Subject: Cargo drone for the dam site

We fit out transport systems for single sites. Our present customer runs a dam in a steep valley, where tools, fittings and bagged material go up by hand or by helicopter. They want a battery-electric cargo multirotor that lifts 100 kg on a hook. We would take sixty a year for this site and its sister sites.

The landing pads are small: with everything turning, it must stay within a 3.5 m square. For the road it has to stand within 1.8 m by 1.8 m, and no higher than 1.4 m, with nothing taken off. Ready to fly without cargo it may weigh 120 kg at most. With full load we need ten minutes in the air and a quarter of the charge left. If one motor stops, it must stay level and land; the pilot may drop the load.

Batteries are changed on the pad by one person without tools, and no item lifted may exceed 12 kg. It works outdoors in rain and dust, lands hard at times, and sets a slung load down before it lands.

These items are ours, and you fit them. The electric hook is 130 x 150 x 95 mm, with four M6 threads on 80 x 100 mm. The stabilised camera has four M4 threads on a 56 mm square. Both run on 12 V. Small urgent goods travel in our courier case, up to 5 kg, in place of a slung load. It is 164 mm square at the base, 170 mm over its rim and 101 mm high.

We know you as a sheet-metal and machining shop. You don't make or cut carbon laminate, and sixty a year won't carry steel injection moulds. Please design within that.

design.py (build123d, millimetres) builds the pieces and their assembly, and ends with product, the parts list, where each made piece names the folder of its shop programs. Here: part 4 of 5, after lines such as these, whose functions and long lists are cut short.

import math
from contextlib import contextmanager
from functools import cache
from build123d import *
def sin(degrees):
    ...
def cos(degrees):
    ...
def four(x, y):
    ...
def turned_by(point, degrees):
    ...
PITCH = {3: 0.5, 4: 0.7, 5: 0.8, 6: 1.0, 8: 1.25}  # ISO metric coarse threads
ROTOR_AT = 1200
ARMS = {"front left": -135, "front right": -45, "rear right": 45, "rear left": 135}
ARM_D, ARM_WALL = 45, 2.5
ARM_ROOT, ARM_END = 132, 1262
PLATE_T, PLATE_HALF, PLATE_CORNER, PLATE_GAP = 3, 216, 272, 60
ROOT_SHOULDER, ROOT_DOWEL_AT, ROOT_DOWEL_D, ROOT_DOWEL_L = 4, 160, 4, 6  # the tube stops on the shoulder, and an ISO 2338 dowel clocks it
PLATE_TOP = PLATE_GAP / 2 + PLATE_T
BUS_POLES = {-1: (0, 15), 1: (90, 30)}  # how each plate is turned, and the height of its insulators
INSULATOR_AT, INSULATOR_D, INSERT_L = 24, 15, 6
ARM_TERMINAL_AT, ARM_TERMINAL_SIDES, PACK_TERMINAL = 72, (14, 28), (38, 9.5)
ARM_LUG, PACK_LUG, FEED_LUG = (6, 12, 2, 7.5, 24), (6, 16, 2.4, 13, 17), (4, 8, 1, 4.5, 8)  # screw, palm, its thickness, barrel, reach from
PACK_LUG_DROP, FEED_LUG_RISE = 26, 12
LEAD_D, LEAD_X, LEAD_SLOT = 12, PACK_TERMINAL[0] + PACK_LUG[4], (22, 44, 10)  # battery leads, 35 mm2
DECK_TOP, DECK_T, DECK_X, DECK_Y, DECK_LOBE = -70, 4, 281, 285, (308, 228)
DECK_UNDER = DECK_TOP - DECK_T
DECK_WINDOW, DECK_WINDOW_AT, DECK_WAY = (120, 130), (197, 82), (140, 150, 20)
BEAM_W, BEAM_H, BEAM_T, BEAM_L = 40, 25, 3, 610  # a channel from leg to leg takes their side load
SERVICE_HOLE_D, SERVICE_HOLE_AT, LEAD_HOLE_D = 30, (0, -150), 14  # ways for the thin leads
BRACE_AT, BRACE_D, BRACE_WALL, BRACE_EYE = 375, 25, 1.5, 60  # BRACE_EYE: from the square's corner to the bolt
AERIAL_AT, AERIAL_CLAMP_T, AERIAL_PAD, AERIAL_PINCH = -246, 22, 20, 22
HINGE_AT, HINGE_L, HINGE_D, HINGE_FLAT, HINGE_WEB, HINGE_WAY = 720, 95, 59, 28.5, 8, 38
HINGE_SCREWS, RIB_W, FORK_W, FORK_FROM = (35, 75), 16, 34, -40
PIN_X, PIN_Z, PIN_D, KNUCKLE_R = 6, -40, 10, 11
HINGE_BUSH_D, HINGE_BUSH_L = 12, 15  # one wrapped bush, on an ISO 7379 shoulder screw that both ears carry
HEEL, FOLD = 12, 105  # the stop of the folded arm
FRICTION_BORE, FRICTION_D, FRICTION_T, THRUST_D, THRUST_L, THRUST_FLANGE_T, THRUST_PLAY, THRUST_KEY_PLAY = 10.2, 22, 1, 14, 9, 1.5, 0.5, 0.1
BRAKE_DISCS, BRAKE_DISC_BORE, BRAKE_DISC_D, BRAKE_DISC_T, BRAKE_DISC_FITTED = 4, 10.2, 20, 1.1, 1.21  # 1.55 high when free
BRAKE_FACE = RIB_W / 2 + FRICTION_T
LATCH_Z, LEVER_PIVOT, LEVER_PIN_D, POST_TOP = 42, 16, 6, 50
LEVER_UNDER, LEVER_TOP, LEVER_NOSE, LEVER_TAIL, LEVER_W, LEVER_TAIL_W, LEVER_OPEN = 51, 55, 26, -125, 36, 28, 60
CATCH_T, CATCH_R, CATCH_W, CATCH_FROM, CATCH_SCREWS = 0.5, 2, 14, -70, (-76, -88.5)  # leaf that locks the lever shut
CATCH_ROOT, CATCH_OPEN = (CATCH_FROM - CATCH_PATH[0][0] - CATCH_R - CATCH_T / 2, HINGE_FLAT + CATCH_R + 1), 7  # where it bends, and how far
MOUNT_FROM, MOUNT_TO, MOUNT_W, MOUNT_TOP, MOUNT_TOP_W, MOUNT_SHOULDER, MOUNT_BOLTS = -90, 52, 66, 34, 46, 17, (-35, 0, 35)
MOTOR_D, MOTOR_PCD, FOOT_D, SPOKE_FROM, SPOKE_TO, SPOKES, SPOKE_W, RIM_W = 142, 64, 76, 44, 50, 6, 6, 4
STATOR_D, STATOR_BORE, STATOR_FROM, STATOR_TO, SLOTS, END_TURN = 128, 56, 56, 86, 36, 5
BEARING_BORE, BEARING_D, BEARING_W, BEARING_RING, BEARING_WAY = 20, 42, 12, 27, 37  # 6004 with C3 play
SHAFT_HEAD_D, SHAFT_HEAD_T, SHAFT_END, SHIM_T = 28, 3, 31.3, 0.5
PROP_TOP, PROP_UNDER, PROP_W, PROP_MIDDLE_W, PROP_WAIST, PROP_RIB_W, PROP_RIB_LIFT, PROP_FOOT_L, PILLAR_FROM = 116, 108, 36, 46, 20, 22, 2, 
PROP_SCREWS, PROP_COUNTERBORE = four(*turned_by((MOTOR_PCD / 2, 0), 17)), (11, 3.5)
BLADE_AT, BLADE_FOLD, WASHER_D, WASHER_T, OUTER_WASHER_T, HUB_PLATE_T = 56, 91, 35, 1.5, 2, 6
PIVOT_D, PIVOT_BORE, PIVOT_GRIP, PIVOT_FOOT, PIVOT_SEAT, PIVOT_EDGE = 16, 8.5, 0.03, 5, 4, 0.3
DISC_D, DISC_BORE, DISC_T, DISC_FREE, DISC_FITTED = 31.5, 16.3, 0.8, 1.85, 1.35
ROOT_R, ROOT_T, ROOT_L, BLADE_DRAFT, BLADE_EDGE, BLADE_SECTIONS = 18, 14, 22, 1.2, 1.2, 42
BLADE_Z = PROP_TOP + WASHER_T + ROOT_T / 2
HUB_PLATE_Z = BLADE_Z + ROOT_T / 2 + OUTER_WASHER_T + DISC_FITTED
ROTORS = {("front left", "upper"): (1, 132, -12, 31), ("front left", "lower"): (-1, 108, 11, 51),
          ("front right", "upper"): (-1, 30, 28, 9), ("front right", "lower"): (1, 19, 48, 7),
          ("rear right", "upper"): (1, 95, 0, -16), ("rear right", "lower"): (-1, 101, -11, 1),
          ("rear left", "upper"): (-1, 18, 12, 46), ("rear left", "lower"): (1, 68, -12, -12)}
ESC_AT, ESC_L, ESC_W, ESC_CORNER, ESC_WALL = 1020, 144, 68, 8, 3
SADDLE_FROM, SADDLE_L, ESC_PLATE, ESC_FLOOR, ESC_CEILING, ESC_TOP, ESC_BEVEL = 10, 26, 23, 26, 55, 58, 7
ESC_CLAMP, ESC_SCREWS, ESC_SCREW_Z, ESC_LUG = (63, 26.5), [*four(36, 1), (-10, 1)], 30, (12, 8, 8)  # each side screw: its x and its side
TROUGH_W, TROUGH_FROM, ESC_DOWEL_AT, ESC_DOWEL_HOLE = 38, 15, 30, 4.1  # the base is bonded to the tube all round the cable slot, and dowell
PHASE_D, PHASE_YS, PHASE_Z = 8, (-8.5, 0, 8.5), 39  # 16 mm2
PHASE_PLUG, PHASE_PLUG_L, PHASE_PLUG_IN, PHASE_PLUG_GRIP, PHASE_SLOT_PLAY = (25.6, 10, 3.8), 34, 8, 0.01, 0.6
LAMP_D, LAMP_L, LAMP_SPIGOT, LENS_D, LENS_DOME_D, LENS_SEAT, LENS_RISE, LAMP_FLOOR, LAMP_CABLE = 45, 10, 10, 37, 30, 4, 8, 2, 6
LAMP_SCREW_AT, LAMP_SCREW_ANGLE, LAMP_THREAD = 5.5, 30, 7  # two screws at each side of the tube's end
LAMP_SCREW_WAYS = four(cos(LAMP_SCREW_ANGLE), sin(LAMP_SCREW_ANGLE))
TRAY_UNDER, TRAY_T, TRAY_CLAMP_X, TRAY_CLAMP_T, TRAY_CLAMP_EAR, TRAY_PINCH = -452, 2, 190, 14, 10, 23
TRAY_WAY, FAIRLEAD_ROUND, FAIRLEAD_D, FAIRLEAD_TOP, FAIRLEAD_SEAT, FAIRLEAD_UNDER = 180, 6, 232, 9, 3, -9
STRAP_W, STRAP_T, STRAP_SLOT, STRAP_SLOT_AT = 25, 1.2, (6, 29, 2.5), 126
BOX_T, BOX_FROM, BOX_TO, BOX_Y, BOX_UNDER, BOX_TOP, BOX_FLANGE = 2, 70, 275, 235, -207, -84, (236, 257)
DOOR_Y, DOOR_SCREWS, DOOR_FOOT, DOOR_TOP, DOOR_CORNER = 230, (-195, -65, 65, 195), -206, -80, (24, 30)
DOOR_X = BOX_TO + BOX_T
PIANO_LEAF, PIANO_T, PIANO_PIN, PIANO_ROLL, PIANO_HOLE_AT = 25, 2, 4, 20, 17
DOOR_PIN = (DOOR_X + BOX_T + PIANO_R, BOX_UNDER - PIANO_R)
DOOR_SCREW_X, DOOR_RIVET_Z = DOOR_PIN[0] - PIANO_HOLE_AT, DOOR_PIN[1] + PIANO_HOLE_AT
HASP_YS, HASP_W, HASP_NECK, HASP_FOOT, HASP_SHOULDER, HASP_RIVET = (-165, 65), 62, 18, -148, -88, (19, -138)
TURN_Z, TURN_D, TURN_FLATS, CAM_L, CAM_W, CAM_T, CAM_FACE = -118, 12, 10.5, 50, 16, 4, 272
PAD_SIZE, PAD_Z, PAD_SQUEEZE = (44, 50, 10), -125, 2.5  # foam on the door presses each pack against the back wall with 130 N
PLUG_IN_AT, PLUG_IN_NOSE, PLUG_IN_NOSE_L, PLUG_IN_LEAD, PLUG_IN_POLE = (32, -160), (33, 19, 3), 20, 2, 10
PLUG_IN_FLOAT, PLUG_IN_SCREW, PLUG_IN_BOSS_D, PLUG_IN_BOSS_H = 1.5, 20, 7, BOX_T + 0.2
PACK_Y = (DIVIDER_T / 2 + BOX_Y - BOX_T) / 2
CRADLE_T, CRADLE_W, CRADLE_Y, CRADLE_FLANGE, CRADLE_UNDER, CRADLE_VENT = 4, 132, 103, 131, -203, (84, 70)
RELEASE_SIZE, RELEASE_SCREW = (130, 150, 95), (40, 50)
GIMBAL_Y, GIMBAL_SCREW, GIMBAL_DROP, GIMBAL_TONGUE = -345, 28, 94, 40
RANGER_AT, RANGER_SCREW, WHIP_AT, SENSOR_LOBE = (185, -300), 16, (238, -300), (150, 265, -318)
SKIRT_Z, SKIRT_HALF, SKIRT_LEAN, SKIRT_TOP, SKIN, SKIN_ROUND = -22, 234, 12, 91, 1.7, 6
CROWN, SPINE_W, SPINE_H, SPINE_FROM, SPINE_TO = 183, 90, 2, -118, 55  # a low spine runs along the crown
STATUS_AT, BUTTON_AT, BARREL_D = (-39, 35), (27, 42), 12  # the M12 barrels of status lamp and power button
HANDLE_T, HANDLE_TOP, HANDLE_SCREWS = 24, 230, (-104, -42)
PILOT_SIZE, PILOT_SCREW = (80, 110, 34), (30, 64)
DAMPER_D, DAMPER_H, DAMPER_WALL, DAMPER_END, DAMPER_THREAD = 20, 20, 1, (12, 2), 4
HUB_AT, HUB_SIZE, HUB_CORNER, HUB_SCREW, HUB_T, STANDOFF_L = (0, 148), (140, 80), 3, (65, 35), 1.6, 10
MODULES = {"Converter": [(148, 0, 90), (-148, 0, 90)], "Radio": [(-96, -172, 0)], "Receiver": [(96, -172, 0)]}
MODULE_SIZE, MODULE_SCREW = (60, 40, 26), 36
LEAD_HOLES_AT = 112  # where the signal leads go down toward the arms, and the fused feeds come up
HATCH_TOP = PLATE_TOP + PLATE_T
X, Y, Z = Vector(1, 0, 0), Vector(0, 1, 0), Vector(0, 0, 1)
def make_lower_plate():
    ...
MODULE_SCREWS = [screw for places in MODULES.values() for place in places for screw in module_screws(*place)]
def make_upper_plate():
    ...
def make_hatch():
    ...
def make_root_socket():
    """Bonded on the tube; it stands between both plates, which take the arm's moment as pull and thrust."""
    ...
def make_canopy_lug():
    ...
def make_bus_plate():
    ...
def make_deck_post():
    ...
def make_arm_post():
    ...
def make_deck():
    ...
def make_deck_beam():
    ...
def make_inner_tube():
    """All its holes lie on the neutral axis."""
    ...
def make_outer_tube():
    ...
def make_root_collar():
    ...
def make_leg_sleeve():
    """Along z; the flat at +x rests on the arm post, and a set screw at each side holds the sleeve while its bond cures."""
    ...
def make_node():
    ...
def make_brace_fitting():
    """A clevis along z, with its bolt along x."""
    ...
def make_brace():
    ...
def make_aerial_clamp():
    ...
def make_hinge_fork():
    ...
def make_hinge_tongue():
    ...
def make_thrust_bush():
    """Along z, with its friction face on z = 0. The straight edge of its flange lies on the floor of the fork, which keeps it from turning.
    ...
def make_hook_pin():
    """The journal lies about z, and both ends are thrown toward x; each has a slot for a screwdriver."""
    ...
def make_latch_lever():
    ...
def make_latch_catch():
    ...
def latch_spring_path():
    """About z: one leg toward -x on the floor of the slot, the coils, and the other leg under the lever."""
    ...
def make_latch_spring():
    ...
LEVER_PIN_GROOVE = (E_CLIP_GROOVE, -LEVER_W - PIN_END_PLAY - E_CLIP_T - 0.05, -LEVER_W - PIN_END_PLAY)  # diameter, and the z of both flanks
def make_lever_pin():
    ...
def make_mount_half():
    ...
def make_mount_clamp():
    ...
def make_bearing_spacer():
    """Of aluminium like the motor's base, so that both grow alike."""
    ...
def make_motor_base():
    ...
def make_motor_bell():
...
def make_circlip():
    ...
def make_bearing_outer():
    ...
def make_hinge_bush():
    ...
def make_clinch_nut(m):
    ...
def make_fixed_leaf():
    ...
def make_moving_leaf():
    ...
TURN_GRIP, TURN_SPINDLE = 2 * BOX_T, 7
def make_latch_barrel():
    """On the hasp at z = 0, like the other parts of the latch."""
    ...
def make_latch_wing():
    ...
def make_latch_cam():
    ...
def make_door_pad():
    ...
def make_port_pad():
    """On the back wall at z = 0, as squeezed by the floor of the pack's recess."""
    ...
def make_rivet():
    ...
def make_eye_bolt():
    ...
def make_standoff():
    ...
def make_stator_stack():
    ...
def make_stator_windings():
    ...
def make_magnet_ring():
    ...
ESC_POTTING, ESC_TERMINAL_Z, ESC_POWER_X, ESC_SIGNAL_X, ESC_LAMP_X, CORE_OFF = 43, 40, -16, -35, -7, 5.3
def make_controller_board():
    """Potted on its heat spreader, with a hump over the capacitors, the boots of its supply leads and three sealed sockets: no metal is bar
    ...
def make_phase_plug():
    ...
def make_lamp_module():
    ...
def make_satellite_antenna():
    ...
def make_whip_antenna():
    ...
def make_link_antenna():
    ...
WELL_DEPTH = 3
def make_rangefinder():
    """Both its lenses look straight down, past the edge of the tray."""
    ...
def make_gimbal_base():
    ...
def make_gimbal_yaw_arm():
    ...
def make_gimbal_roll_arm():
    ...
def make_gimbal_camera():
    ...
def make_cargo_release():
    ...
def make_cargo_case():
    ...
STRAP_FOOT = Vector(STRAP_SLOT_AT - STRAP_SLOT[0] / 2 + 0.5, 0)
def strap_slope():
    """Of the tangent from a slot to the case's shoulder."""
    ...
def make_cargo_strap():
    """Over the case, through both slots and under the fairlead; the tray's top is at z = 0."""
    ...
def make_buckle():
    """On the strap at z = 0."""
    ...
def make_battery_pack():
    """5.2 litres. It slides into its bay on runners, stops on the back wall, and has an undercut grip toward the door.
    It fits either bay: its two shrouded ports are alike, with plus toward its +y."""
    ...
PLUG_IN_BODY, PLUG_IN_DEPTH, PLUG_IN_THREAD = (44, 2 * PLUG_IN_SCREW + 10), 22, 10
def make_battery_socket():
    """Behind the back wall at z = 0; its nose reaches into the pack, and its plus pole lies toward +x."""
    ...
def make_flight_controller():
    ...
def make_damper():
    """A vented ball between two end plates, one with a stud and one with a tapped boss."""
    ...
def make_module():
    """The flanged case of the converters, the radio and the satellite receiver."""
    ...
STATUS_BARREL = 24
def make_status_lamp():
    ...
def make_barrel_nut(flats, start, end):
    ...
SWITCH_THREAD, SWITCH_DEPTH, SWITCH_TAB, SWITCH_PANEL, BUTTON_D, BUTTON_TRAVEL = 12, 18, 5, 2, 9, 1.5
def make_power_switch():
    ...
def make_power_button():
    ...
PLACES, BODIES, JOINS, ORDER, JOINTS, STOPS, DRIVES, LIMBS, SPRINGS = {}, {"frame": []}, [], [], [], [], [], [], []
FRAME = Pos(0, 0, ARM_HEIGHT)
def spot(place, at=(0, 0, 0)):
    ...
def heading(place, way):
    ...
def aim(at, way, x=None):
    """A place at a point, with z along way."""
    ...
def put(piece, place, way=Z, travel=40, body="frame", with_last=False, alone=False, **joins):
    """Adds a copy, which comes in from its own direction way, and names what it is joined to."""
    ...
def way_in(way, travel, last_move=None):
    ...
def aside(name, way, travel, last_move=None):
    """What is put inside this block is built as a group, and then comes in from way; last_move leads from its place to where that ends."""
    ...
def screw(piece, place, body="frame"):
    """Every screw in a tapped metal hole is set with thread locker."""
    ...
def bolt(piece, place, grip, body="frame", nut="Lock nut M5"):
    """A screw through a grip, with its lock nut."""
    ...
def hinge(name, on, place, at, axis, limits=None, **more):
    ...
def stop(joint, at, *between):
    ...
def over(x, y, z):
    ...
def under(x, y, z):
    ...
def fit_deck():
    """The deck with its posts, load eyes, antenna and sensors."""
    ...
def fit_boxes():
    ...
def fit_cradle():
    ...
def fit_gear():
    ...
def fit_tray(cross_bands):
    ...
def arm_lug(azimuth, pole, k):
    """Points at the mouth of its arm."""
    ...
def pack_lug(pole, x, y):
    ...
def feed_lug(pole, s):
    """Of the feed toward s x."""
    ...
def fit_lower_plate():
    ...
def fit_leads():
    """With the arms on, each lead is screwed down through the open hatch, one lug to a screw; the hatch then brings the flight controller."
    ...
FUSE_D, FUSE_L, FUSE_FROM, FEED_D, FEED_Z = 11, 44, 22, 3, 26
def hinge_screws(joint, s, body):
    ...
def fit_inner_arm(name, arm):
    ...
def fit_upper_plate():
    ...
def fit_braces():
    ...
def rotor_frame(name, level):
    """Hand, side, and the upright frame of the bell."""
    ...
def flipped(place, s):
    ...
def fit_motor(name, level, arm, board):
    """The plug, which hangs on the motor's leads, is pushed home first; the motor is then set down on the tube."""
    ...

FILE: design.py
def fit_controllers(name, arm, outer):
    body, frames, boards = f"{name} arm", [flipped(arm * Pos(ESC_AT, 0, 0), s) for s in (1, -1)], []
    for frame in frames:
        base = put("Controller base", frame, body=body, glue=outer)
        put("Controller dowel", frame * Pos(ESC_DOWEL_AT, 0, ESC_FLOOR - ROOT_DOWEL_L), Z, 12, body, press=base)
    for frame in frames:
        for x in (ESC_CLAMP[0], -ESC_CLAMP[0]):
            screw("Cap screw M4x50", frame * Pos(x, ESC_CLAMP[1], ESC_FLOOR), body)
    for k, frame in enumerate(frames):  # its supply leads are fed through the slot and down the tube, and its signal lead is plugged in
        with aside(f"{name} controller {k + 1}", heading(frame, Z), 40):
            housing = put("Controller housing", frame, body=body)
            boards.append(put("Controller board", frame, -Z, 40, body, glue=housing))  # on thermal adhesive
        for x, s in ESC_SCREWS:
            screw("Button screw M3x10", frame * aim((x, s * ESC_W / 2, ESC_SCREW_Z), s * Y), body)
    return boards


def fit_mount_clamps(arm, out, body):
    washer = PLAIN_WASHER[5][2]
    for s in (1, -1):
        put("Mount clamp", flipped(arm * Pos(ROTOR_AT, 0, 0), s), Y, 20, body)
    for face in (arm * aim(Vector(ROTOR_AT + x, 0, 0) + out * MOUNT_W / 2, out) for x in MOUNT_BOLTS):
        put("Washer M5", face, Z, 10, body)
        put("Washer M5", face * Pos(0, 0, -MOUNT_W - washer), -Z, 10, body)
        bolt("Cap screw M5x75", face * Pos(0, 0, washer), MOUNT_W + 2 * washer, body)


def fit_pivot(pivot):
    """From the head on: washer, disc springs, the thrust bush in its ear, the tongue between its friction washers, the other ear, washer and nut."""
    springs = BRAKE_FACE + THRUST_L
    washer = springs + (BRAKE_DISCS - 1) * BRAKE_DISC_T + BRAKE_DISC_FITTED
    for k in reversed(range(BRAKE_DISCS)):
        put("Brake spring", pivot * Pos(0, 0, washer - k * BRAKE_DISC_T) * Rot(180, 0, 0), -Z, 20, alone=True)
    put("Washer M10", pivot * Pos(0, 0, washer), Z, 20)
    put("Hinge pin", pivot * Pos(0, 0, washer + PLAIN_WASHER[10][2] - SHOULDER_SCREW_L), Z, SHOULDER_SCREW_L + SHOULDER_SCREW_B + 2)
    put("Washer M8", pivot * Pos(0, 0, -FORK_W / 2) * Rot(180, 0, 0), Z, 16)
    put("Lock nut M8", pivot * Pos(0, 0, -FORK_W / 2 - PLAIN_WASHER[8][2]) * Rot(180, 0, 0), Z, 16)


def parked(name):
    """Joint values with both hubs across the arm and the blades laid back along it."""
    values = {}
    for level in ("upper", "lower"):
        hand, azimuth, *folds = ROTORS[name, level]
        values[f"{name} {level} rotor"] = hand * (ARMS[name] + 90 - azimuth) % 360
        values.update({f"{name} {level} blade {k + 1}": laid - fold for k, (laid, fold) in enumerate(zip((80, -80), folds))})
    return values


def fit_outer_arm(name, arm, fork, hook, catch):
    body, latch, leaf, joint = f"{name} arm", f"{name} latch", f"{name} catch", arm * Pos(HINGE_AT, 0, 0)
    hinge(body, "frame", joint, (PIN_X, 0, PIN_Z), Y, [0, FOLD], after={**parked(name), leaf: CATCH_OPEN, latch: LEVER_OPEN})
    folding, pivot = JOINTS[-1], joint * aim((PIN_X, 0, PIN_Z), Y, X)
    bush = put("Thrust bush", pivot * Pos(0, 0, BRAKE_FACE))
    ORDER[-1] = {"put": [bush], **way_in(heading(arm, X), 40, Vector(heading(arm, -Y)) * THRUST_L)}
    with aside(f"{name} outer arm", heading(arm, X), 60):
        outer = put("Outer tube", arm, body=body)
        tongue = put("Hinge tongue", joint, -X, 100, body, glue=outer)
        hinge_screws(joint, 1, body)
        put("Hinge bush", pivot * Pos(0, 0, -HINGE_BUSH_L / 2), Z, 20, body, press=tongue)
        for s in (1, -1):
            put("Friction washer", flipped(pivot, s) * Pos(0, 0, RIB_W / 2), Z, 12, body, glue=tongue)
        for level, board in zip(("upper", "lower"), fit_controllers(name, arm, outer)):
            fit_motor(name, level, arm, board)
        fit_mount_clamps(arm, -Y if name in ("front right", "front left") else Y, body)
        tip = arm * aim((ARM_END, 0, 0), X, Y)
        cup = put("Lamp body", tip, body=body, glue=outer)
        for way in map(Vector, LAMP_SCREW_WAYS):
            screw("Button screw M3x8", tip * aim(way * ARM_D / 2 - Z * LAMP_SCREW_AT, way), body)
        put("Cable bush", tip * Pos(0, 0, -LAMP_SPIGOT), body=body, press=cup)
        put("Lamp module", tip * Pos(0, 0, LAMP_FLOOR - LAMP_SPIGOT / 2), body=body, glue=cup)
        put("Lamp lens", tip * Pos(0, 0, LAMP_L - LENS_SEAT), body=body, glue=cup)
    fit_pivot(pivot)
    coil = joint * aim((LEVER_PIVOT, 0, LATCH_Z), -Y, X)
    SPRINGS.append({"copy": put("Latch spring", coil, Y, 20, body), "from": [body, spot(coil, latch_spring_path() @ 0)],
                    "to": [latch, spot(coil, latch_spring_path() @ 1)]})
    lever = put("Latch lever", joint, body=latch)
    head = joint * aim((LEVER_PIVOT, LEVER_W / 2, LATCH_Z), Y, -Z)
    pin = put("Lever pin", head, Z, LEVER_W + 6, latch)
    put("E-clip 4", head * Pos(0, 0, LEVER_PIN_GROOVE[1] + 0.025), -X, 14, latch, snap=pin)
    hinge(latch, body, joint, (LEVER_PIVOT, 0, LATCH_Z), Y, [0, LEVER_OPEN], after={leaf: CATCH_OPEN}, holds_by=[catch, lever])
    folding["holds_by"] = [lever, hook]  # unlatched, the arm sinks against the brake in its pivot
    x, z = CATCH_ROOT  # the thumb pushes the catch off the lever's tooth with 11 N
    LIMBS.append({"name": leaf, "of": catch, "box": [[x - CATCH_W, -CATCH_W, z], [x + CATCH_W, CATCH_W, 2 * LEVER_TOP]], "at": spot(joint, (x, 0, z)),
                  "axis": heading(joint, Y), "range": [0, CATCH_OPEN]})
    stop(body, 0, tongue, fork)
    stop(body, FOLD, tongue, fork)
    stop(latch, 0, lever, fork)
    stop(latch, LEVER_OPEN, lever, tongue)


def fit_propeller(name, level):
    hand, s, upright_bell = rotor_frame(name, level)
    spin, rotor, plate_top = flipped(upright_bell, s), f"{name} {level} rotor", HUB_PLATE_Z + HUB_PLATE_T
    with aside(f"{name} {level} propeller", s * Z, 50):
        hub = put("Propeller hub", spin, body=rotor)
        for k, fold in enumerate(ROTORS[name, level][2:]):
            pivot, joint = upright_bell * Rot(0, 0, 180 * k) * Pos(BLADE_AT, 0, s * BLADE_Z), f"{name} {level} blade {k + 1}"
            seat = flipped(pivot, s)
            put("Pivot sleeve", seat * Pos(0, 0, PROP_TOP - PIVOT_FOOT - BLADE_Z), Z, 30, rotor, press=hub)
            put("Inner washer", seat * Pos(0, 0, -ROOT_T / 2 - WASHER_T), Z, 30, rotor)
            copy = put("Blade CCW" if hand > 0 else "Blade CW", pivot * Rot(0, 0, fold), s * Z, 30, joint)
            brake = put("Outer washer", seat * Pos(0, 0, ROOT_T / 2), Z, 20, rotor)
            put("Disc spring", seat * Pos(0, 0, ROOT_T / 2 + OUTER_WASHER_T - (DISC_FREE - DISC_FITTED) / 2), Z, 20, rotor)
            hinge(joint, rotor, pivot, (0, 0, 0), Z, [-BLADE_FOLD - fold, BLADE_FOLD - fold], holds_by=[brake, copy])
            for end in (-BLADE_FOLD, BLADE_FOLD):
                stop(joint, end - fold, copy, hub)
        put("Hub plate", spin * Pos(0, 0, HUB_PLATE_Z), body=rotor)
        for x, y in PIVOTS:  # each draws the plate onto the top of a sleeve, which sets the spring's height
            screw("Button screw M8x40", spin * Pos(x, y, plate_top), rotor)
    for x, y in PROP_SCREWS:
        screw("Button screw M6x50", spin * Pos(x, y, plate_top - PROP_COUNTERBORE[1]), rotor)


def fit_batteries(boxes):
    for (side, box), name, side_stay in zip(boxes.items(), ("right door", "left door"), ("Side stay-1", "Side stay-2")):
        frame = FRAME * Rot(0, 0, side)
        for y in (PACK_Y, -PACK_Y):
            put("Battery pack", frame * Pos(0, y, 0), X, 320, rests=box)
        inside, knuckle, latches = frame * aim((DOOR_X, 0, 0), X, Y), frame * Pos(DOOR_PIN[0], 0, DOOR_PIN[1]), {}
        hinge(name, "frame", knuckle, (0, 0, 0), Y, [0, door_open()], after=latches, holds_by="hand")
        with aside(name, heading(frame, X), 60, -8 * Z):
            door = put("Battery door", inside, body=name)
            put("Door hinge fixed leaf", knuckle, X)
            put("Door hinge moving leaf", knuckle * Rot(0, -90, 0) * Rot(0, 0, 180), body=name, with_last=True)
            for y in HASP_YS:
                put("Door hasp", inside * Pos(y, 0, BOX_T), body=name)
            for y, z in HASP_RIVETS + DOOR_RIVETS:
                put("Rivet", inside * Pos(y, z, 2 * BOX_T), travel=12, body=name)
            for k, y in enumerate(HASP_YS):
                latch, turning = inside * Pos(y, TURN_Z, TURN_GRIP), f"{name} latch {k + 1}"
                barrel_copy = put("Door latch", latch, Z, 20, name)
                wing = put("Door latch wing", latch, body=turning, with_last=True)
                put("Door latch nut", latch, -Z, 16, name)
                put("Door latch cam", latch, -Z, 10, turning)
                hinge(turning, name, latch, (0, 0, 0), Z, [0, 90], holds_by=[barrel_copy, wing])
                latches[turning] = 90
            for y in (PACK_Y, -PACK_Y):
                put("Door pad", inside * Pos(y, PAD_Z, 0), -Z, 20, name, glue=door)
        ORDER[-1]["turn"] = {"at": spot(frame, (CAM_FACE, 0, DECK_UNDER)), "axis": heading(frame, -Y), "angle": 7}  # cams into the deck, then the foot is swung home
        for y in DOOR_SCREWS:
            screw("Cap screw M4x6", frame * Pos(DOOR_SCREW_X, y, BOX_UNDER - PIANO_T) * Rot(180, 0, 0))
        stop(name, door_open(), door, side_stay)


def fit_cargo(tray, fairlead):
    case = put("Cargo case", over(0, 0, TRAY_UNDER + TRAY_T + FAIRLEAD_SEAT), rests=fairlead)
    ORDER[-1] = {"put": [case], **way_in(-Y, 420, (FAIRLEAD_TOP - FAIRLEAD_SEAT + 3) * Z)}
    strap = put("Cargo strap", over(0, 0, TRAY_UNDER + TRAY_T), tie=tray)
    ORDER[-1] = {"put": [strap], "in_place": "threaded"}
    put("Buckle", over(STRAP_FOOT.X, 0, TRAY_UNDER + TRAY_T) * Rot(0, strap_slope(), 0) * Pos(-55, 0, STRAP_T), travel=12)


def fit_canopy():
    with aside("canopy", Z, 130):
        put("Canopy", FRAME)
        put("Canopy handle", FRAME)
        for x in HANDLE_SCREWS:
            put("Handle screw", under(x, 0, CROWN + SPINE_H), travel=14)
        put("Status lamp", FRAME * STATUS_PLACE)
        put("Status lamp nut", FRAME * STATUS_PLACE * Pos(0, 0, -SKIN - 2.5), -Z, 26)
        put("Power switch", FRAME * BUTTON_PLACE, travel=26)
        put("Power button", FRAME * BUTTON_PLACE, body="power button", with_last=True)
        put("Power switch nut", FRAME * BUTTON_PLACE * Pos(0, 0, SWITCH_PANEL - SKIN), -Z, 26)
    JOINTS.append({"name": "power button", "type": "slide", "on": "frame", "moves": "power button", "at": spot(FRAME * BUTTON_PLACE),
                   "axis": heading(BUTTON_PLACE, -Z), "range": [0, BUTTON_TRAVEL]})
    for place in CANOPY_SCREWS:
        screw("Button screw M4x10", FRAME * place)


def lay_out():
    arms = {name: FRAME * Rot(0, 0, angle) for name, angle in ARMS.items()}
    fit_deck()
    boxes = fit_boxes()
    fit_cradle()
    tray = fit_tray(fit_gear())
    fit_lower_plate()
    latches = {name: fit_inner_arm(name, arm) for name, arm in arms.items()}
    for angle in range(0, 360, 90):
        put("Canopy lug", FRAME * Rot(0, 0, angle))
    fit_upper_plate()
    fit_braces()
    for name, arm in arms.items():
        fit_outer_arm(name, arm, *latches[name])
    fit_leads()
    fit_batteries(boxes)
    fit_canopy()
    for name, level in ROTORS:
        fit_propeller(name, level)
    fit_cargo(*tray)


# ---------------------------------------------------------------- wiring

# The bundles lie in braided sleeves where they pass the hinges and the tubes' slots; the sleeves and ties are not drawn
COIL_FROM, COIL_PITCH, COIL_R, COIL_QUARTERS = 225, 128, 15, 12
# Where the plugs stand on the hub board
ESC_PLUGS = {(name, level): (math.copysign(62 - 10 * (level == "lower"), cos(angle)), -6 if sin(angle) > 0 else -18) for name, angle in ARMS.items()
             for level in ("upper", "lower")}
HUB_PLUGS = {"converter right": (46, -32), "converter left": (-46, -32), "throttles": (-22, -33), "serial ports": (0, -33), "power control": (22, -33),
             "gimbal": (-50, 32), "release": (-34, 32), "radio": (-18, 32), "receiver": (-3, 32), "rangefinder": (9, 32), "status lamp": (20, 32),
             "power button": (29, 32)}
PACK_PLUGS = [(38, 32), (43, 22), (48, 32), (53, 22)]


def wiring():
    cables = []

    def cable(d, colour, *points, place=FRAME):
        """Points are (at, way), on the frame, or (at, way, body)."""
        cables.append({"d": d, "finish": f"{colour} rubber", "through": [[body[0] if body else "frame", spot(place, at), heading(place, way)]
                for at, way, *body in points]})

    def plug(at, rise=22):
        x, y, z = HUB_AT[0] + at[0], HUB_AT[1] + at[1], PLATE_TOP + STANDOFF_L + HUB_T
        return [((x, y, z), Z), ((x, y, z + rise / 2), Z)]

    def down_the_arm(radius, angle, body, swing=0):
        """One core of the bundle. Its loose coil in the inner tube gives 70 mm, of which the folding arm draws 57 through the hinge."""
        def at(x, r, twist):
            return (x, *turned_by((r, 0), angle + twist))

        lead = COIL_PITCH / math.tau
        coil = [(at(COIL_FROM + k * COIL_PITCH / 4, COIL_R, -90 * (k + 1)), (lead, *turned_by((0, -COIL_R), angle - 90 * (k + 1))))
                for k in range(COIL_QUARTERS)]
        outer = [(at(x, radius, swing * k / 2 - 90), X, body) for k, x in enumerate((HINGE_AT + 60, (HINGE_AT + ESC_AT) / 2, ESC_AT - 60))]
        return [(at(ARM_ROOT + 12, radius, 0), X), *coil, (at(HINGE_AT - 60, radius, -90), X), *outer]

    phase_bend, phase_rise = 25, STATOR_FROM - END_TURN - PHASE_Z
    phase_angle = math.degrees(math.acos(1 - phase_rise / phase_bend))
    for name, azimuth in ARMS.items():
        arm, body = FRAME * Rot(0, 0, azimuth), f"{name} arm"
        for level, s in (("upper", 1), ("lower", -1)):
            for colour, pole in (("red", 1), ("black", -1)):
                inner, outer = (Rot(0, 0, -azimuth) * arm_lug(azimuth, pole, k) for k in (0, 1))
                lug, angle = inner if inner.position.Y * s > 0 else outer, math.degrees(math.atan2(pole, -s))
                cable(8, colour, (spot(lug, (ARM_LUG[4], 0, ARM_LUG[3] / 2)), heading(lug, X)), *down_the_arm(CORE_OFF * math.sqrt(2), angle, body),
                      ((ESC_AT + ESC_POWER_X - 28, pole * CORE_OFF, s * CORE_OFF), X, body),
                      ((ESC_AT + ESC_POWER_X, pole * CORE_OFF, s * (CORE_OFF + 28)), s * Z, body),
                      ((ESC_AT + ESC_POWER_X, pole * CORE_OFF, s * ESC_TERMINAL_Z), s * Z, body), place=arm)
            start = [((*turned_by(at[:2], -azimuth), at[2]), way) for at, way in plug(ESC_PLUGS[name, level])]
            drop = Vector(LEAD_HOLES_AT, -s * 2, 0)
            span = drop - Vector(*start[1][0][:2])
            cable(3, "grey", *start, (drop - span / 2 + Z * (84 + s * 4), span), (drop + Z * 50, -Z), (drop + Z * 28, -Z), (drop + (13, -s, 15), X),
                  *down_the_arm(15, 90 + 12 * s, body, 78 * s),
                  ((ESC_AT + ESC_SIGNAL_X - 16, 0, s * 15), X, body), ((ESC_AT + ESC_SIGNAL_X, 0, s * 31), s * Z, body),
                  ((ESC_AT + ESC_SIGNAL_X, 0, s * ESC_TERMINAL_Z), s * Z, body), place=arm)
            for y in PHASE_YS:
                rim = ROTOR_AT - MOTOR_D / 2
                cable(PHASE_D, "black", ((ROTOR_AT + PHASE_PLUG_FROM + PHASE_PLUG_L, y, s * PHASE_Z), X, body), ((rim, y, s * PHASE_Z), X, body),
                      ((rim + phase_bend * sin(phase_angle), y, s * (PHASE_Z + phase_rise)), (cos(phase_angle), 0, s * sin(phase_angle)), body), place=arm)
        lamp = ESC_AT + ESC_LAMP_X
        cable(3, "grey", ((lamp, 0, ESC_TERMINAL_Z), -Z, body), ((lamp, 0, 20), -Z, body), ((lamp + 12, 0, 8), X, body),
              ((ROTOR_AT + MOUNT_BOLTS[-1] - 2, 0, 7), X, body),
              ((ARM_END - LAMP_SPIGOT, 0, 0), X, body), ((ARM_END + LAMP_FLOOR - LAMP_SPIGOT / 2, 0, 0), X, body), place=arm)

    # Red leaves every socket on the same pole, its plus. Where that is the inner one, black keeps to the wall until red has passed
    socket_x, socket_top = BOX_FROM - PLUG_IN_DEPTH / 2, PLUG_IN_AT[1] + PLUG_IN_BODY[1] / 2
    for sx, sy in four(1, 1):
        for colour, pole, (x, y) in (("red", 1, (sy, -sx)), ("black", -1, (sx, sy))):
            end = Vector(spot(pack_lug(pole, x * PACK_TERMINAL[0], y * PACK_TERMINAL[1]), (PACK_LUG[4], 0, -PACK_LUG_DROP)))
            passing = [((sx * (socket_x + 1), sy * (PLUG_IN_AT[0] + 3), -92), (0, -0.4 * sy, 1))] * (pole < 0 and sx != sy)
            cable(LEAD_D, colour, ((sx * socket_x, sy * PLUG_IN_AT[0] + sx * pole * PLUG_IN_POLE, socket_top), Z), *passing,
                  ((end.X, end.Y, -PLATE_TOP - 9), Z), (end, Z))

    pilot_z, case_top, case_x = HATCH_TOP + DAMPER_H + 20, PLATE_TOP + MODULE_SIZE[2], MODULES["Converter"][0][0]
    case_side, case_end = case_x - MODULE_SIZE[1] / 2, MODULE_SIZE[0] / 2
    for s, use in ((1, "converter right"), (-1, "converter left")):
        side = FRAME * Rot(0, 0, 90 - 90 * s)
        plus, minus = (Vector(spot(feed_lug(pole, 1), (FEED_LUG[4], 0, FEED_LUG_RISE))) for pole in (1, -1))
        fused = [((x, INSULATOR_AT, FEED_Z), X) for x in (plus.X + 10, FUSE_FROM + FUSE_L + 2)]
        for colour, y, start in (("red", 2, [(plus, Z), *fused]), ("black", -2, [(minus, Z), (minus + (16, 0, 16), X)])):
            cable(FEED_D, colour, *start, ((LEAD_HOLES_AT - 11, y, 16), X), ((LEAD_HOLES_AT, y, 27), Z), ((LEAD_HOLES_AT, y, PLATE_TOP + 4), Z),
                  ((case_side, y, PLATE_TOP + 20), X), place=side)
        cable(4, "black", ((case_side, -15, PLATE_TOP + 20), -X), ((PILOT_SIZE[0] / 2, -15, pilot_z), -X), place=side)
        cable(4, "black", *plug(HUB_PLUGS[use]), ((s * 90, 108, 72), (s, -0.3, 0)), ((s * case_x, case_end + 16, PLATE_TOP + 20), -Y),
              ((s * case_x, case_end, PLATE_TOP + 20), -Y))
    for use in ("throttles", "serial ports", "power control"):
        x, y = HUB_PLUGS[use]
        cable(4, "grey", *plug((x, y), 20), ((x, HUB_AT[1] + y - 17, pilot_z), -Y), ((x, PILOT_SIZE[1] / 2, pilot_z), -Y))

    def forward(at):
        """From a plug at the back of the hub board forward over the flight controller."""
        return plug(at) + [((at[0], 130, pilot_z + 25), -Y), ((at[0], -70, pilot_z + 27), -Y)]

    def down(dx, dy, bottom=-36):
        x, y = SERVICE_HOLE_AT[0] + dx, SERVICE_HOLE_AT[1] + dy
        return [((x, y, 46), -Z), ((x, y, bottom), -Z)]

    def from_case(x, y, dx, dy):
        """From the top of a module over to the service hole."""
        to = Vector(SERVICE_HOLE_AT[0] + dx - x, SERVICE_HOLE_AT[1] + dy - y)
        return [((x, y, case_top), Z), (Vector(x, y, case_top + 24) + to / 2, to), *down(dx, dy)]

    radio, receiver = MODULES["Radio"][0], MODULES["Receiver"][0]
    cable(3, "grey", *forward(HUB_PLUGS["radio"]), ((radio[0] + 10, radio[1] + 14, case_top), -Z))
    cable(3, "grey", *forward(HUB_PLUGS["receiver"]), ((receiver[0] - 10, receiver[1] + 14, case_top), -Z))
    # The arch of these two leads lets the canopy be lifted far enough to unplug them
    for use, inward in (("status lamp", STATUS_PLACE * Pos(0, 0, -STATUS_BARREL)), ("power button", BUTTON_PLACE * Pos(0, 0, -SWITCH_DEPTH - SWITCH_TAB))):
        x, _, z = inward.position
        cable(3, "grey", *plug(HUB_PLUGS[use]), ((HUB_PLUGS[use][0], 70, 135), -Y), ((x / 2, -70, 135), -Y), ((x, -172, z + 34), (0, -0.3, -1)),
              (inward.position, heading(inward, Z)))
    for at, (sx, sy) in zip(PACK_PLUGS, four(1, 1)):
        lane, z = sx * (8 - 3 * sy), PLUG_IN_AT[1]
        cable(2.5, "grey", *forward(at), *down(sx * 4.5, 5.5 - 2.5 * sy, -110), ((lane, -CRADLE_Y, z + 8), Y), ((lane, sy * PLUG_IN_AT[0] - 25, z), Y),
              ((sx * (BOX_FROM - PLUG_IN_DEPTH), sy * PLUG_IN_AT[0], z), sx * X))
    cable(3, "grey", *forward(HUB_PLUGS["release"]), *down(0, 2, -105), ((0, -115, CRADLE_VENT_Z), Y), ((0, -40, CRADLE_VENT_Z), Y),
          ((0, 0, CRADLE_UNDER + 20), -Z), ((0, 0, CRADLE_UNDER - WELL_DEPTH), -Z))
    run, well = DECK_TOP + BEAM_H + 4, DECK_UNDER - WELL_DEPTH  # over the beam, and down into a unit's socket
    for start, lane, x in ((forward(HUB_PLUGS["gimbal"]) + down(-3.5, -8.5), -12, 2), (from_case(radio[0] - 20, radio[1] + 8, -4, -4), -16, -2)):
        cable(3, "grey", *start, ((lane, -182, run - 10), -Y), ((lane, -228, run), -Y), ((lane, -DECK_Y, run), -Y), ((x, GIMBAL_Y, DECK_TOP + 4), -Z),
              ((x, GIMBAL_Y, well), -Z))
    cable(3, "grey", *forward(HUB_PLUGS["rangefinder"]), *down(3.5, -8.5), ((26, -182, run - 10), (1, -1, 0)), ((105, -228, run), (1, -0.6, 0)),
          ((RANGER_AT[0] - 22, RANGER_AT[1] + 20, run), (1, -1, 0)), ((*RANGER_AT, DECK_TOP + 4), -Z), ((*RANGER_AT, well), -Z))
    for sx in (1, -1):  # coaxial leads to the antennas
        for source, dx, dy, s in (((receiver[0] + 8 * sx, receiver[1]), 9.5, 0, 1), ((radio[0] + 8 * sx, radio[1]), 8.5, -4.5, -1)):
            cable(2.5, "black", *from_case(*source, sx * dx, dy),
                  ((sx * 30, SERVICE_HOLE_AT[1] + dy + 4, -48 + 2 * s), sx * X), ((sx * 215, -140, -48 + 2 * s), sx * X),
                  ((sx * 300, -205, -42 + 2 * s), (sx, -0.8, 0)),
                  ((sx * BRACE_AT, AERIAL_AT + 30, -24), (sx * 0.5, -1, 0)) if s < 0 else ((sx * (BRACE_AT - 26), AERIAL_AT + 26, 12), (sx * 0.4, -0.4, 1)),
                  ((sx * BRACE_AT, AERIAL_AT + 6.5, -26), -Y) if s < 0 else ((sx * (BRACE_AT - 7), AERIAL_AT + 7, 25), (sx, -1, 0)))
    cable(2.5, "black", *from_case(radio[0] + 20, radio[1] - 8, 0, -10.5), ((20, -186, run - 10), (1, -1, 0)), ((90, -228, run), (1, -0.5, 0)),
          ((WHIP_AT[0] - 24, WHIP_AT[1] + 10, run), (1, -0.4, 0)), ((*WHIP_AT, DECK_UNDER + 13), -Z))
    return cables


def show():
    spread = {f"{n} {level} blade {k + 1}": -fold for (n, level), (_, _, *folds) in ROTORS.items() for k, fold in enumerate(folds)}
    stowed = {joint: value for name in ARMS for joint, value in parked(name).items()}
    rotors = [joint for joint in stowed if joint.endswith("rotor")]
    return [{"move": spread, "seconds": 0.5},
            {"move": {**{j: stowed[j] + 720 for j in rotors}, "camera yaw": 60, "camera roll": 20, "camera pitch": 70}, "seconds": 2, "steady": True},
            {"move": {**{j: stowed[j] + 1440 for j in rotors}, "camera yaw": 0, "camera roll": 0, "camera pitch": 0}, "seconds": 1.5, "steady": True},
            {"move": {**{j: v for j, v in stowed.items() if j not in rotors}, **{f"{name} catch": CATCH_OPEN for name in ARMS}}, "seconds": 0.6},
            {"move": {f"{name} latch": LEVER_OPEN for name in ARMS}, "seconds": 0.4},
            {"move": {**{f"{name} arm": FOLD for name in ARMS}, **{f"{name} catch": 0 for name in ARMS}}, "seconds": 1.3}]


# ---------------------------------------------------------------- product

BLACK, BRIGHT, CARBON = "#17191c anodised aluminium", "aluminium", "#1f2226 paint"
MOTOR = "frameless outrunner motor 128 x 30, 36 slots, 42 poles, 45 KV, 75 V, 22 N m, 42 N m peak"
GIMBAL = "three-axis camera gimbal with brushless motors, 10x zoom and Ethernet video, 12 V 10 W"
POWER_SWITCH = "panel push button 12 mm, momentary, flush, 2 A"
BLADE = "folding propeller blade 56 x 20 inch, {}, carbon laminate with a bonded PTFE-lined steel root bush 16 x 14, 2,600 rpm, balanced in pairs"
DOOR_HINGE = "piano hinge 50 x 2, cut to 460 long, aluminium with a stainless pin of 4"
DOOR_LATCH = "quarter-turn wing latch for a 12 mm hole with flats, cam 50, with sprung detents"
STRAP = "lashing strap 25 mm with cam buckle, 250 daN"
STATUS_LAMP = "red LED status light with M12 barrel and nut, 12 V 15 mA"


def copies(piece, shape):
    return [place * shape for place in PLACES[piece]]


def made(folder, material, finish, **more):
    return {"folder": folder, "material": material, "finish": finish, **more}


def unit(name, material, finish, grams, **more):
    return {"bought": name, "material": material, "finish": finish, "grams": grams, **more}


def thread(male, m, start, end, at=(0, 0)):
    return {"male": male, "d": m, "pitch": PITCH[m], "from": [*at, start], "to": [*at, end]}


def barrel(male, pitch, start, end):
    return {"male": male, "d": BARREL_D, "pitch": pitch, "from": [0, 0, start], "to": [0, 0, end]}


def tapped(m, places, start, end):
    return [thread(False, m, start, end, at) for at in places]


def insulator(length, grams):
    return unit(f"standoff insulator 15 x {length}, glass-filled, with brass inserts M4 x 6", "PBT-GF30 V0 and brass", "red plastic", grams,
                threads=[thread(False, 4, 0, INSERT_L), thread(False, 4, length, length - INSERT_L)])


if __name__ == "__main__":
    lay_out()
    assembly = Compound(children=[
        *copies("Deck", make_deck()),  # Deck
        *copies("Deck beam", make_deck_beam()),  # Deck beam
        *copies("Deck post", make_deck_post()),  # Deck post
        *copies("Load cradle", make_load_cradle()),  # Load cradle
        *copies("Battery box", make_battery_box()),  # Battery box
        *copies("Battery divider", make_battery_divider()),  # Battery divider
        *copies("Skid", make_skid()),  # Skid
        *copies("Skid tee", make_skid_tee()),  # Skid tee
        *copies("Foot", make_foot()),  # Foot
        *copies("Leg", make_leg()),  # Leg

        *copies("Leg band", make_leg_band()),  # Leg band
        *copies("Leg socket", make_leg_socket()),  # Leg socket
        *copies("Side stay", make_side_stay()),  # Side stay
        *copies("Stay end", make_stay_end()),  # Stay end
        *copies("Hanger", make_hanger()),  # Hanger
        *copies("Tray", make_tray()),  # Tray
        *copies("Fairlead", make_fairlead()),  # Fairlead
        *copies("Cross stay", make_cross_stay()),  # Cross stay
        *copies("Tray clamp", make_tray_clamp()),  # Tray clamp
        *copies("Lower plate", make_lower_plate()),  # Lower plate
        *copies("Bus plate", make_bus_plate()),  # Bus plate
        *copies("Inner tube", make_inner_tube()),  # Inner tube
        *copies("Root collar", make_root_collar()),  # Root collar
        *copies("Root socket", make_root_socket()),  # Root socket
        *copies("Leg sleeve", make_leg_sleeve()),  # Leg sleeve
        *copies("Node", make_node()),  # Node
        *copies("Arm post", make_arm_post()),  # Arm post
        *copies("Hinge fork", make_hinge_fork()),  # Hinge fork
        *copies("Latch catch", make_latch_catch()),  # Latch catch
        *copies("Canopy lug", make_canopy_lug()),  # Canopy lug
        *copies("Upper plate", make_upper_plate()),  # Upper plate
        *copies("Hatch", make_hatch()),  # Hatch
        *copies("Hub board", make_hub_board()),  # Hub board
        *copies("Brace", make_brace()),  # Brace
        *copies("Aerial clamp", make_aerial_clamp()),  # Aerial clamp
        *copies("Brace fitting", make_brace_fitting()),  # Brace fitting
        *copies("Outer tube", make_outer_tube()),  # Outer tube
        *copies("Hinge tongue", make_hinge_tongue()),  # Hinge tongue
        *copies("Motor base", make_motor_base()),  # Motor base
        *copies("Bearing spacer", make_bearing_spacer()),  # Bearing spacer
        *copies("Motor bell", make_motor_bell()),  # Motor bell
        *copies("Motor shaft", make_motor_shaft()),  # Motor shaft
        *copies("Mount half", make_mount_half()),  # Mount half
        *copies("Mount clamp", make_mount_clamp()),  # Mount clamp
        *copies("Controller base", make_controller_base()),  # Controller base
        *copies("Controller housing", make_controller_housing()),  # Controller housing
        *copies("Lead guard", make_lead_guard()),  # Lead guard
        *copies("Lamp body", make_lamp_body()),  # Lamp body
        *copies("Lamp lens", make_lamp_lens()),  # Lamp lens
        *copies("Thrust bush", make_thrust_bush()),  # Thrust bush
        *copies("Hook pin", make_hook_pin()),  # Hook pin
        *copies("Latch lever", make_latch_lever()),  # Latch lever
        *copies("Lever pin", make_lever_pin()),  # Lever pin
        *copies("Battery door", make_battery_door()),  # Battery door
        *copies("Door hasp", make_door_hasp()),  # Door hasp
        *copies("Canopy", make_canopy()),  # Canopy
        *copies("Canopy handle", make_canopy_handle()),  # Canopy handle
        *copies("Propeller hub", make_propeller_hub()),  # Propeller hub
        *copies("Pivot sleeve", make_pivot_sleeve()),  # Pivot sleeve
        *copies("Inner washer", make_inner_washer()),  # Inner washer
        *copies("Blade CCW", make_blade_ccw()),  # Blade CCW
        *copies("Outer washer", make_outer_washer()),  # Outer washer
        *copies("Hub plate", make_hub_plate()),  # Hub plate
        *copies("Blade CW", make_blade_cw()),  # Blade CW
        *copies("Deck grommet", make_grommet(*SERVICE_HOLE, DECK_T)),  # Deck grommet
        *copies("Deck slot grommet", make_grommet(*DECK_WAY, DECK_T)),  # Deck slot grommet
        *copies("Deck lead grommet", make_grommet(*LEAD_HOLE, DECK_T)),  # Deck lead grommet
        *copies("Cargo release", make_cargo_release()),  # Cargo release
        *copies("Eye bolt", make_eye_bolt()),  # Eye bolt
        *copies("Lock nut M8", make_nut(8)),  # Lock nut M8
        *copies("Rangefinder", make_rangefinder()),  # Rangefinder
        *copies("Link antenna", make_link_antenna()),  # Link antenna
        *copies("Lock nut M6", make_nut(6)),  # Lock nut M6
        *copies("Gimbal base", make_gimbal_base()),  # Gimbal base
        *copies("Gimbal yaw arm", make_gimbal_yaw_arm()),  # Gimbal yaw arm
        *copies("Gimbal roll arm", make_gimbal_roll_arm()),  # Gimbal roll arm
        *copies("Gimbal camera", make_gimbal_camera()),  # Gimbal camera
        *copies("Clinch nut", make_clinch_nut(4)),  # Clinch nut
        *copies("Clinch nut M6", make_clinch_nut(6)),  # Clinch nut M6
        *copies("Battery socket", make_battery_socket()),  # Battery socket
        *copies("Port pad", make_port_pad()),  # Port pad
        *copies("Lock nut M5", make_nut(5)),  # Lock nut M5
        *copies("Bright leg band", make_leg_band()),  # Bright leg band
        *copies("Nut M5", make_nut(5, False)),  # Nut M5
        *copies("Plate grommet", make_grommet(*SERVICE_HOLE, PLATE_T)),  # Plate grommet
        *copies("Plate slot grommet", make_grommet(*LEAD_SLOT, PLATE_T)),  # Plate slot grommet
        *copies("Plate lead grommet", make_grommet(*LEAD_HOLE, PLATE_T)),  # Plate lead grommet
        *copies("Insulator", make_insulator(BUS_POLES[-1][1])),  # Insulator
        *copies("Tall insulator", make_insulator(BUS_POLES[1][1])),  # Tall insulator
        *copies("Arm lug", make_lug(*ARM_LUG)),  # Arm lug
        *copies("Pack lug", make_lug(*PACK_LUG, -PACK_LUG_DROP)),  # Pack lug
        *copies("Feed lug", make_lug(*FEED_LUG, FEED_LUG_RISE)),  # Feed lug
        *copies("Terminal screw", make_terminal_screw()),  # Terminal screw
        *copies("Feed fuse", make_ring(FEED_D + 0.2, FUSE_D, FUSE_L)),  # Feed fuse
        *copies("Root dowel", make_dowel(ROOT_DOWEL_D, ROOT_DOWEL_L)),  # Root dowel
        *copies("Controller dowel", make_dowel(ROOT_DOWEL_D, ROOT_DOWEL_L)),  # Controller dowel
        *copies("Set screw M4x4", make_set_screw(4, 4)),  # Set screw M4x4
        *copies("Set screw M5x5", make_set_screw(5, 5)),  # Set screw M5x5
        *copies("Washer M5", make_ring(*PLAIN_WASHER[5])),  # Washer M5
        *copies("Washer M8", make_ring(*PLAIN_WASHER[8])),  # Washer M8
        *copies("Washer M10", make_ring(*PLAIN_WASHER[10])),  # Washer M10
        *copies("Large washer M4", make_ring(*LARGE_WASHER)),  # Large washer M4
        *copies("Latch spring", make_latch_spring()),  # Latch spring
        *copies("Standoff", make_standoff()),  # Standoff
        *copies("Converter", make_module()),  # Converter
        *copies("Radio", make_module()),  # Radio
        *copies("Receiver", make_module()),  # Receiver
        *copies("Damper", make_damper()),  # Damper
        *copies("Lock nut M4", make_nut(4)),  # Lock nut M4
        *copies("Flight controller", make_flight_controller()),  # Flight controller
        *copies("Satellite antenna", make_satellite_antenna()),  # Satellite antenna
        *copies("Whip antenna", make_whip_antenna()),  # Whip antenna
        *copies("Hinge bush", make_hinge_bush()),  # Hinge bush
        *copies("Hinge pin", make_shoulder_screw_screw()),  # Hinge pin
        *copies("Friction washer", make_ring(FRICTION_BORE, FRICTION_D, FRICTION_T)),  # Friction washer
        *copies("Brake spring", make_disc_spring(BRAKE_DISC_BORE, BRAKE_DISC_D, BRAKE_DISC_T, BRAKE_DISC_FITTED)),  # Brake spring
        *copies("Bearing outer ring", make_bearing_outer()),  # Bearing outer ring
        *copies("Bearing inner ring", make_ring(BEARING_BORE, BEARING_RING, BEARING_W)),  # Bearing inner ring
        *copies("Stator stack", make_stator_stack()),  # Stator stack
        *copies("Stator windings", make_stator_windings()),  # Stator windings
        *copies("Magnet ring", make_magnet_ring()),  # Magnet ring
        *copies("Shim ring", make_ring(BEARING_BORE + 0.1, 28, SHIM_T)),  # Shim ring
        *copies("Circlip", make_circlip()),  # Circlip
        *copies("Controller board", make_controller_board()),  # Controller board
        *copies("Phase plug", make_phase_plug()),  # Phase plug
        *copies("Cable bush", make_ring(3.2, LAMP_CABLE + 0.3, LAMP_FLOOR + LAMP_SPIGOT / 2)),  # Cable bush
        *copies("Lamp module", make_lamp_module()),  # Lamp module
        *copies("E-clip 4", make_e_clip()),  # E-clip 4
        *copies("Battery pack", make_battery_pack()),  # Battery pack
        *copies("Door hinge fixed leaf", make_fixed_leaf()),  # Door hinge fixed leaf
        *copies("Door hinge moving leaf", make_moving_leaf()),  # Door hinge moving leaf
        *copies("Door latch", make_latch_barrel()),  # Door latch
        *copies("Door latch wing", make_latch_wing()),  # Door latch wing
        *copies("Door latch nut", make_barrel_nut(15, -TURN_GRIP - 3, -TURN_GRIP)),  # Door latch nut
        *copies("Door latch cam", make_latch_cam()),  # Door latch cam
        *copies("Door pad", make_door_pad()),  # Door pad
        *copies("Rivet", make_rivet()),  # Rivet
        *copies("Handle screw", make_button_screw(4, 12)),  # Handle screw
        *copies("Status lamp", make_status_lamp()),  # Status lamp
        *copies("Status lamp nut", make_barrel_nut(15, 0, 2.5)),  # Status lamp nut
        *copies("Power switch", make_power_switch()),  # Power switch
        *copies("Power button", make_power_button()),  # Power button
        *copies("Power switch nut", make_barrel_nut(14, -SWITCH_PANEL - 3, -SWITCH_PANEL)),  # Power switch nut
        *copies("Disc spring", make_disc_spring(DISC_BORE, DISC_D, DISC_T, DISC_FREE)),  # Disc spring
        *copies("Cargo case", make_cargo_case()),  # Cargo case
        *copies("Cargo strap", make_cargo_strap()),  # Cargo strap
        *copies("Buckle", make_buckle()),  # Buckle
        *copies("Button screw M3x10", make_button_screw(3, 10)),  # Button screw M3x10
        *copies("Button screw M3x6", make_button_screw(3, 6)),  # Button screw M3x6
        *copies("Button screw M3x8", make_button_screw(3, 8)),  # Button screw M3x8
        *copies("Button screw M4x10", make_button_screw(4, 10)),  # Button screw M4x10
        *copies("Button screw M4x20", make_button_screw(4, 20)),  # Button screw M4x20
        *copies("Button screw M4x40", make_button_screw(4, 40)),  # Button screw M4x40
        *copies("Button screw M4x6", make_button_screw(4, 6)),  # Button screw M4x6
        *copies("Button screw M4x8", make_button_screw(4, 8)),  # Button screw M4x8
        *copies("Button screw M5x12", make_button_screw(5, 12)),  # Button screw M5x12
        *copies("Button screw M5x16", make_button_screw(5, 16)),  # Button screw M5x16
        *copies("Button screw M5x25", make_button_screw(5, 25)),  # Button screw M5x25
        *copies("Button screw M5x30", make_button_screw(5, 30)),  # Button screw M5x30
        *copies("Button screw M5x50", make_button_screw(5, 50)),  # Button screw M5x50
        *copies("Button screw M5x8", make_button_screw(5, 8)),  # Button screw M5x8
        *copies("Button screw M6x50", make_button_screw(6, 50)),  # Button screw M6x50
        *copies("Button screw M8x40", make_button_screw(8, 40)),  # Button screw M8x40
        *copies("Cap screw M4x50", make_cap_screw(4, 50)),  # Cap screw M4x50
        *copies("Cap screw M4x6", make_cap_screw(4, 6)),  # Cap screw M4x6
        *copies("Cap screw M5x16", make_cap_screw(5, 16)),  # Cap screw M5x16
        *copies("Cap screw M5x30", make_cap_screw(5, 30)),  # Cap screw M5x30
        *copies("Cap screw M5x75", make_cap_screw(5, 75)),  # Cap screw M5x75
        *copies("Cap screw M6x12", make_cap_screw(6, 12)),  # Cap screw M6x12
        *copies("Cap screw M6x16", make_cap_screw(6, 16)),  # Cap screw M6x16
        *copies("Cap screw M6x20", make_cap_screw(6, 20)),  # Cap screw M6x20
    ])

    product = {
        "name": "B100-X4 heavy-lift logistics multirotor",
        "yearly": 60,
        "pieces": {
            "Deck": made("deck", "aluminium 6061-T6", CARBON),
            "Deck beam": made("deck_beam", "aluminium 6061-T6", BLACK),
            "Deck post": made("deck_post", "aluminium 6061-T6", BRIGHT),
            "Load cradle": made("load_cradle", "aluminium 5052-H32", BLACK),
            "Battery box": made("battery_box", "aluminium 5052-H32", BLACK),
            "Battery divider": made("battery_divider", "acetal (POM)", "#17181a plastic"),
            "Skid": made("skid", "aluminium 7075-T6", CARBON),
            "Skid tee": made("skid_tee", "aluminium 6061-T6", BLACK),
            "Foot": made("foot", "foam", "#2a2b2d foam"),
            "Leg": made("leg", "aluminium 7075-T6", CARBON),
            "Leg band": made("leg_band", "aluminium 6061-T6", BLACK),
            "Leg socket": made("leg_socket", "aluminium 6061-T6", BLACK),
            "Side stay": made("side_stay", "aluminium 6061-T6", CARBON),
            "Stay end": made("stay_end", "aluminium 6061-T6", BLACK),
            "Hanger": made("hanger", "stainless steel 304", "stainless steel"),
            "Tray": made("tray", "aluminium 6061-T6", CARBON),
            "Fairlead": made("fairlead", "PA12", "#17181a plastic"),
            "Cross stay": made("cross_stay", "aluminium 6061-T6", CARBON),
            "Tray clamp": made("tray_clamp", "aluminium 6061-T6", BLACK),
            "Lower plate": made("lower_plate", "aluminium 6061-T6", CARBON),
            "Bus plate": made("bus_plate", "copper", "tin"),
            "Inner tube": made("inner_tube", "aluminium 7075-T6", CARBON),
            "Root collar": made("root_collar", "aluminium 6061-T6", BLACK),
            "Root socket": made("root_socket", "aluminium 6061-T6", BLACK),
            "Leg sleeve": made("leg_sleeve", "aluminium 6061-T6", BRIGHT),
            "Node": made("node", "aluminium 7075-T6", BRIGHT),
            "Arm post": made("arm_post", "aluminium 6061-T6", BLACK),
            "Hinge fork": made("hinge_fork", "aluminium 7075-T6", BLACK),
            "Latch catch": made("latch_catch", "stainless spring steel 301", "stainless steel", flexible=True),
            "Canopy lug": made("canopy_lug", "aluminium 6061-T6", BLACK),
            "Upper plate": made("upper_plate", "aluminium 6061-T6", CARBON),
            "Hatch": made("hatch", "aluminium 6061-T6", CARBON),
            "Hub board": made("hub_board", "FR4", "green"),
            "Brace": made("brace", "aluminium 6061-T6", CARBON),
            "Aerial clamp": made("aerial_clamp", "aluminium 6061-T6", BLACK),
            "Brace fitting": made("brace_fitting", "aluminium 6061-T6", BRIGHT),
            "Outer tube": made("outer_tube", "aluminium 7075-T6", CARBON),
            "Hinge tongue": made("hinge_tongue", "aluminium 7075-T6", BLACK),
            "Motor base": made("motor_base", "aluminium 6061-T6", BLACK),
            "Bearing spacer": made("bearing_spacer", "aluminium 6061-T6", BRIGHT),
            "Motor bell": made("motor_bell", "aluminium 7075-T6", BLACK),
            "Motor shaft": made("motor_shaft", "stainless steel 420", "stainless steel"),
            "Mount half": made("mount_half", "aluminium 6063-T6", BLACK),
            "Mount clamp": made("mount_clamp", "aluminium 6061-T6", BLACK),
            "Controller base": made("controller_base", "aluminium 6061-T6", BLACK),
            "Controller housing": made("controller_housing", "aluminium 6061-T6", BLACK),
            "Lead guard": made("lead_guard", "PA12", "#17181a plastic"),
            "Lamp body": made("lamp_body", "aluminium 6061-T6", BLACK),
            "Lamp lens": made("lamp_lens", "PC", "clear"),
            "Thrust bush": made("thrust_bush", "stainless steel 420", "stainless steel"),
            "Hook pin": made("hook_pin", "stainless steel 420", "stainless steel"),
            "Latch lever": made("latch_lever", "aluminium 7075-T6", BLACK),
            "Lever pin": made("lever_pin", "stainless steel 420", "stainless steel"),
            "Battery door": made("battery_door", "aluminium 5052-H32", BLACK),
            "Door hasp": made("door_hasp", "aluminium 5052-H32", BRIGHT),
            "Canopy": made("canopy", "ASA", "#1b1d20 plastic"),
            "Canopy handle": made("canopy_handle", "PA12", "#1b1d20 plastic"),
            "Propeller hub": made("propeller_hub", "aluminium 7075-T6", BLACK),
            "Pivot sleeve": made("pivot_sleeve", "stainless steel 420", "stainless steel"),
            "Inner washer": made("inner_washer", "acetal (POM)", "#3a3b3d plastic"),
            "Blade CCW": unit(BLADE.format("anticlockwise"), "carbon fibre laminate", "#2c2e30 plastic", 320),
            "Outer washer": made("outer_washer", "acetal (POM)", "#3a3b3d plastic"),
            "Hub plate": made("hub_plate", "aluminium 7075-T6", BLACK),
            "Blade CW": unit(BLADE.format("clockwise"), "carbon fibre laminate", "#2c2e30 plastic", 320),
            "Deck grommet": unit("rubber grommet for a 30 mm hole, 25 mm bore, 4 mm panel", "rubber EPDM", "black rubber", 2),
            "Deck slot grommet": unit("rubber edge strip for a 4 mm panel, cut to 545 mm", "rubber EPDM", "black rubber", 13),
            "Deck lead grommet": unit("rubber grommet for a 14 mm hole, 9 mm bore, 4 mm panel", "rubber EPDM", "black rubber", 0.9),
            "Cargo release": unit("electric cargo release with load cell, 250 kg, 12 V 12 W", "aluminium", "#17181a plastic", 1800,
                                  threads=tapped(6, four(*RELEASE_SCREW), 0, -14)),
            "Eye bolt": unit("eye bolt DIN580 M8, 140 kg, steel C15E, zinc-plated", "forged steel C15E", "zinc steel", 47, threads=[thread(True, 8, 0, -13)]),
            "Lock nut M8": {"bought": "ISO7040 M8"},
            "Rangefinder": unit("laser rangefinder sensor 5 V 1 W, 100 m", "aluminium", "#17181a plastic", 80,
                                threads=tapped(4, [(RANGER_SCREW, 0), (-RANGER_SCREW, 0)], 0, -8)),
            "Link antenna": unit("video link antenna 5.8 GHz, M6 stud", "ABS", "#17181a plastic", 45, threads=[thread(True, 6, 0, -13)]),
            "Lock nut M6": {"bought": "ISO7040 M6"},
            "Gimbal base": unit(GIMBAL, "aluminium", "#17181a plastic", 110, threads=tapped(4, four(GIMBAL_SCREW, GIMBAL_SCREW), 0, -8)),
            "Gimbal yaw arm": unit(GIMBAL, "aluminium", "#17181a plastic", 85),
            "Gimbal roll arm": unit(GIMBAL, "aluminium", "#17181a plastic", 75),
            "Gimbal camera": unit(GIMBAL, "PA6", "#17181a plastic", 190),
            "Clinch nut": {"bought": "CLINCH M4"},
            "Clinch nut M6": {"bought": "CLINCH M6"},
            "Battery socket": unit("keyed blind-mate battery socket on floating bosses, two poles, 100 V 400 A, with signal pins, a ring seal and potted leads", "PBT-GF30 V0",
                                   "orange plastic", 110,
                                   threads=tapped(4, [(0, PLUG_IN_SCREW), (0, -PLUG_IN_SCREW)], PLUG_IN_BOSS_H, PLUG_IN_BOSS_H - PLUG_IN_THREAD)),
            "Port pad": unit("self-adhesive foam pad 44 x 32, 8 thick when free and 6 as fitted", "EPDM foam", "#2a2b2d foam", 1.8),
            "Lock nut M5": {"bought": "ISO7040 M5"},
            "Bright leg band": made("leg_band", "aluminium 6061-T6", BRIGHT),
            "Nut M5": {"bought": "ISO4032 M5"},
            "Plate grommet": unit("rubber grommet for a 30 mm hole, 25 mm bore, 3 mm panel", "rubber EPDM", "black rubber", 2),
            "Plate slot grommet": unit("rubber edge strip for a 3 mm panel, cut to 115 mm", "rubber EPDM", "black rubber", 2.3),
            "Plate lead grommet": unit("rubber grommet for a 14 mm hole, 9 mm bore, 3 mm panel", "rubber EPDM", "black rubber", 0.8),
            "Insulator": insulator(BUS_POLES[-1][1], 6),
            "Tall insulator": insulator(BUS_POLES[1][1], 10),
            "Arm lug": unit("crimped ring terminal 16 mm2, M6, with sleeve", "copper, tinned", "tin", 5),
            "Pack lug": unit("crimped ring terminal 35 mm2, M6, bent 90 degrees, with sleeve", "copper, tinned", "tin", 16),
            "Feed lug": unit("crimped ring terminal 1.5 mm2, M4, bent 90 degrees, insulated", "copper, tinned", "tin", 1),
            "Terminal screw": unit("socket screw M6 with captive spring and plain washers, 12 long under them", "steel 8.8", "zinc steel", 7.5,
                                   threads=[thread(True, 6, 0, -12)]),
            "Feed fuse": unit("in-line fuse holder with fuse 6.3 x 32, 10 A, 250 V DC, 10 kA", "PA6", "black plastic", 8),
            "Root dowel": {"bought": "ISO2338 4x6"},
            "Controller dowel": {"bought": "ISO2338 4x6"},
            "Set screw M4x4": {"bought": "ISO4026 M4x4", "finish": "blackened steel"},
            "Set screw M5x5": {"bought": "ISO4026 M5x5", "finish": "blackened steel"},
            "Washer M5": {"bought": "ISO7089 M5"},
            "Washer M8": {"bought": "ISO7089 M8"},
            "Washer M10": {"bought": "ISO7089 M10"},
            "Large washer M4": unit("large or penny washer M4, 16 x 1.2, zinc steel", "mild steel", "zinc steel", 1.76),
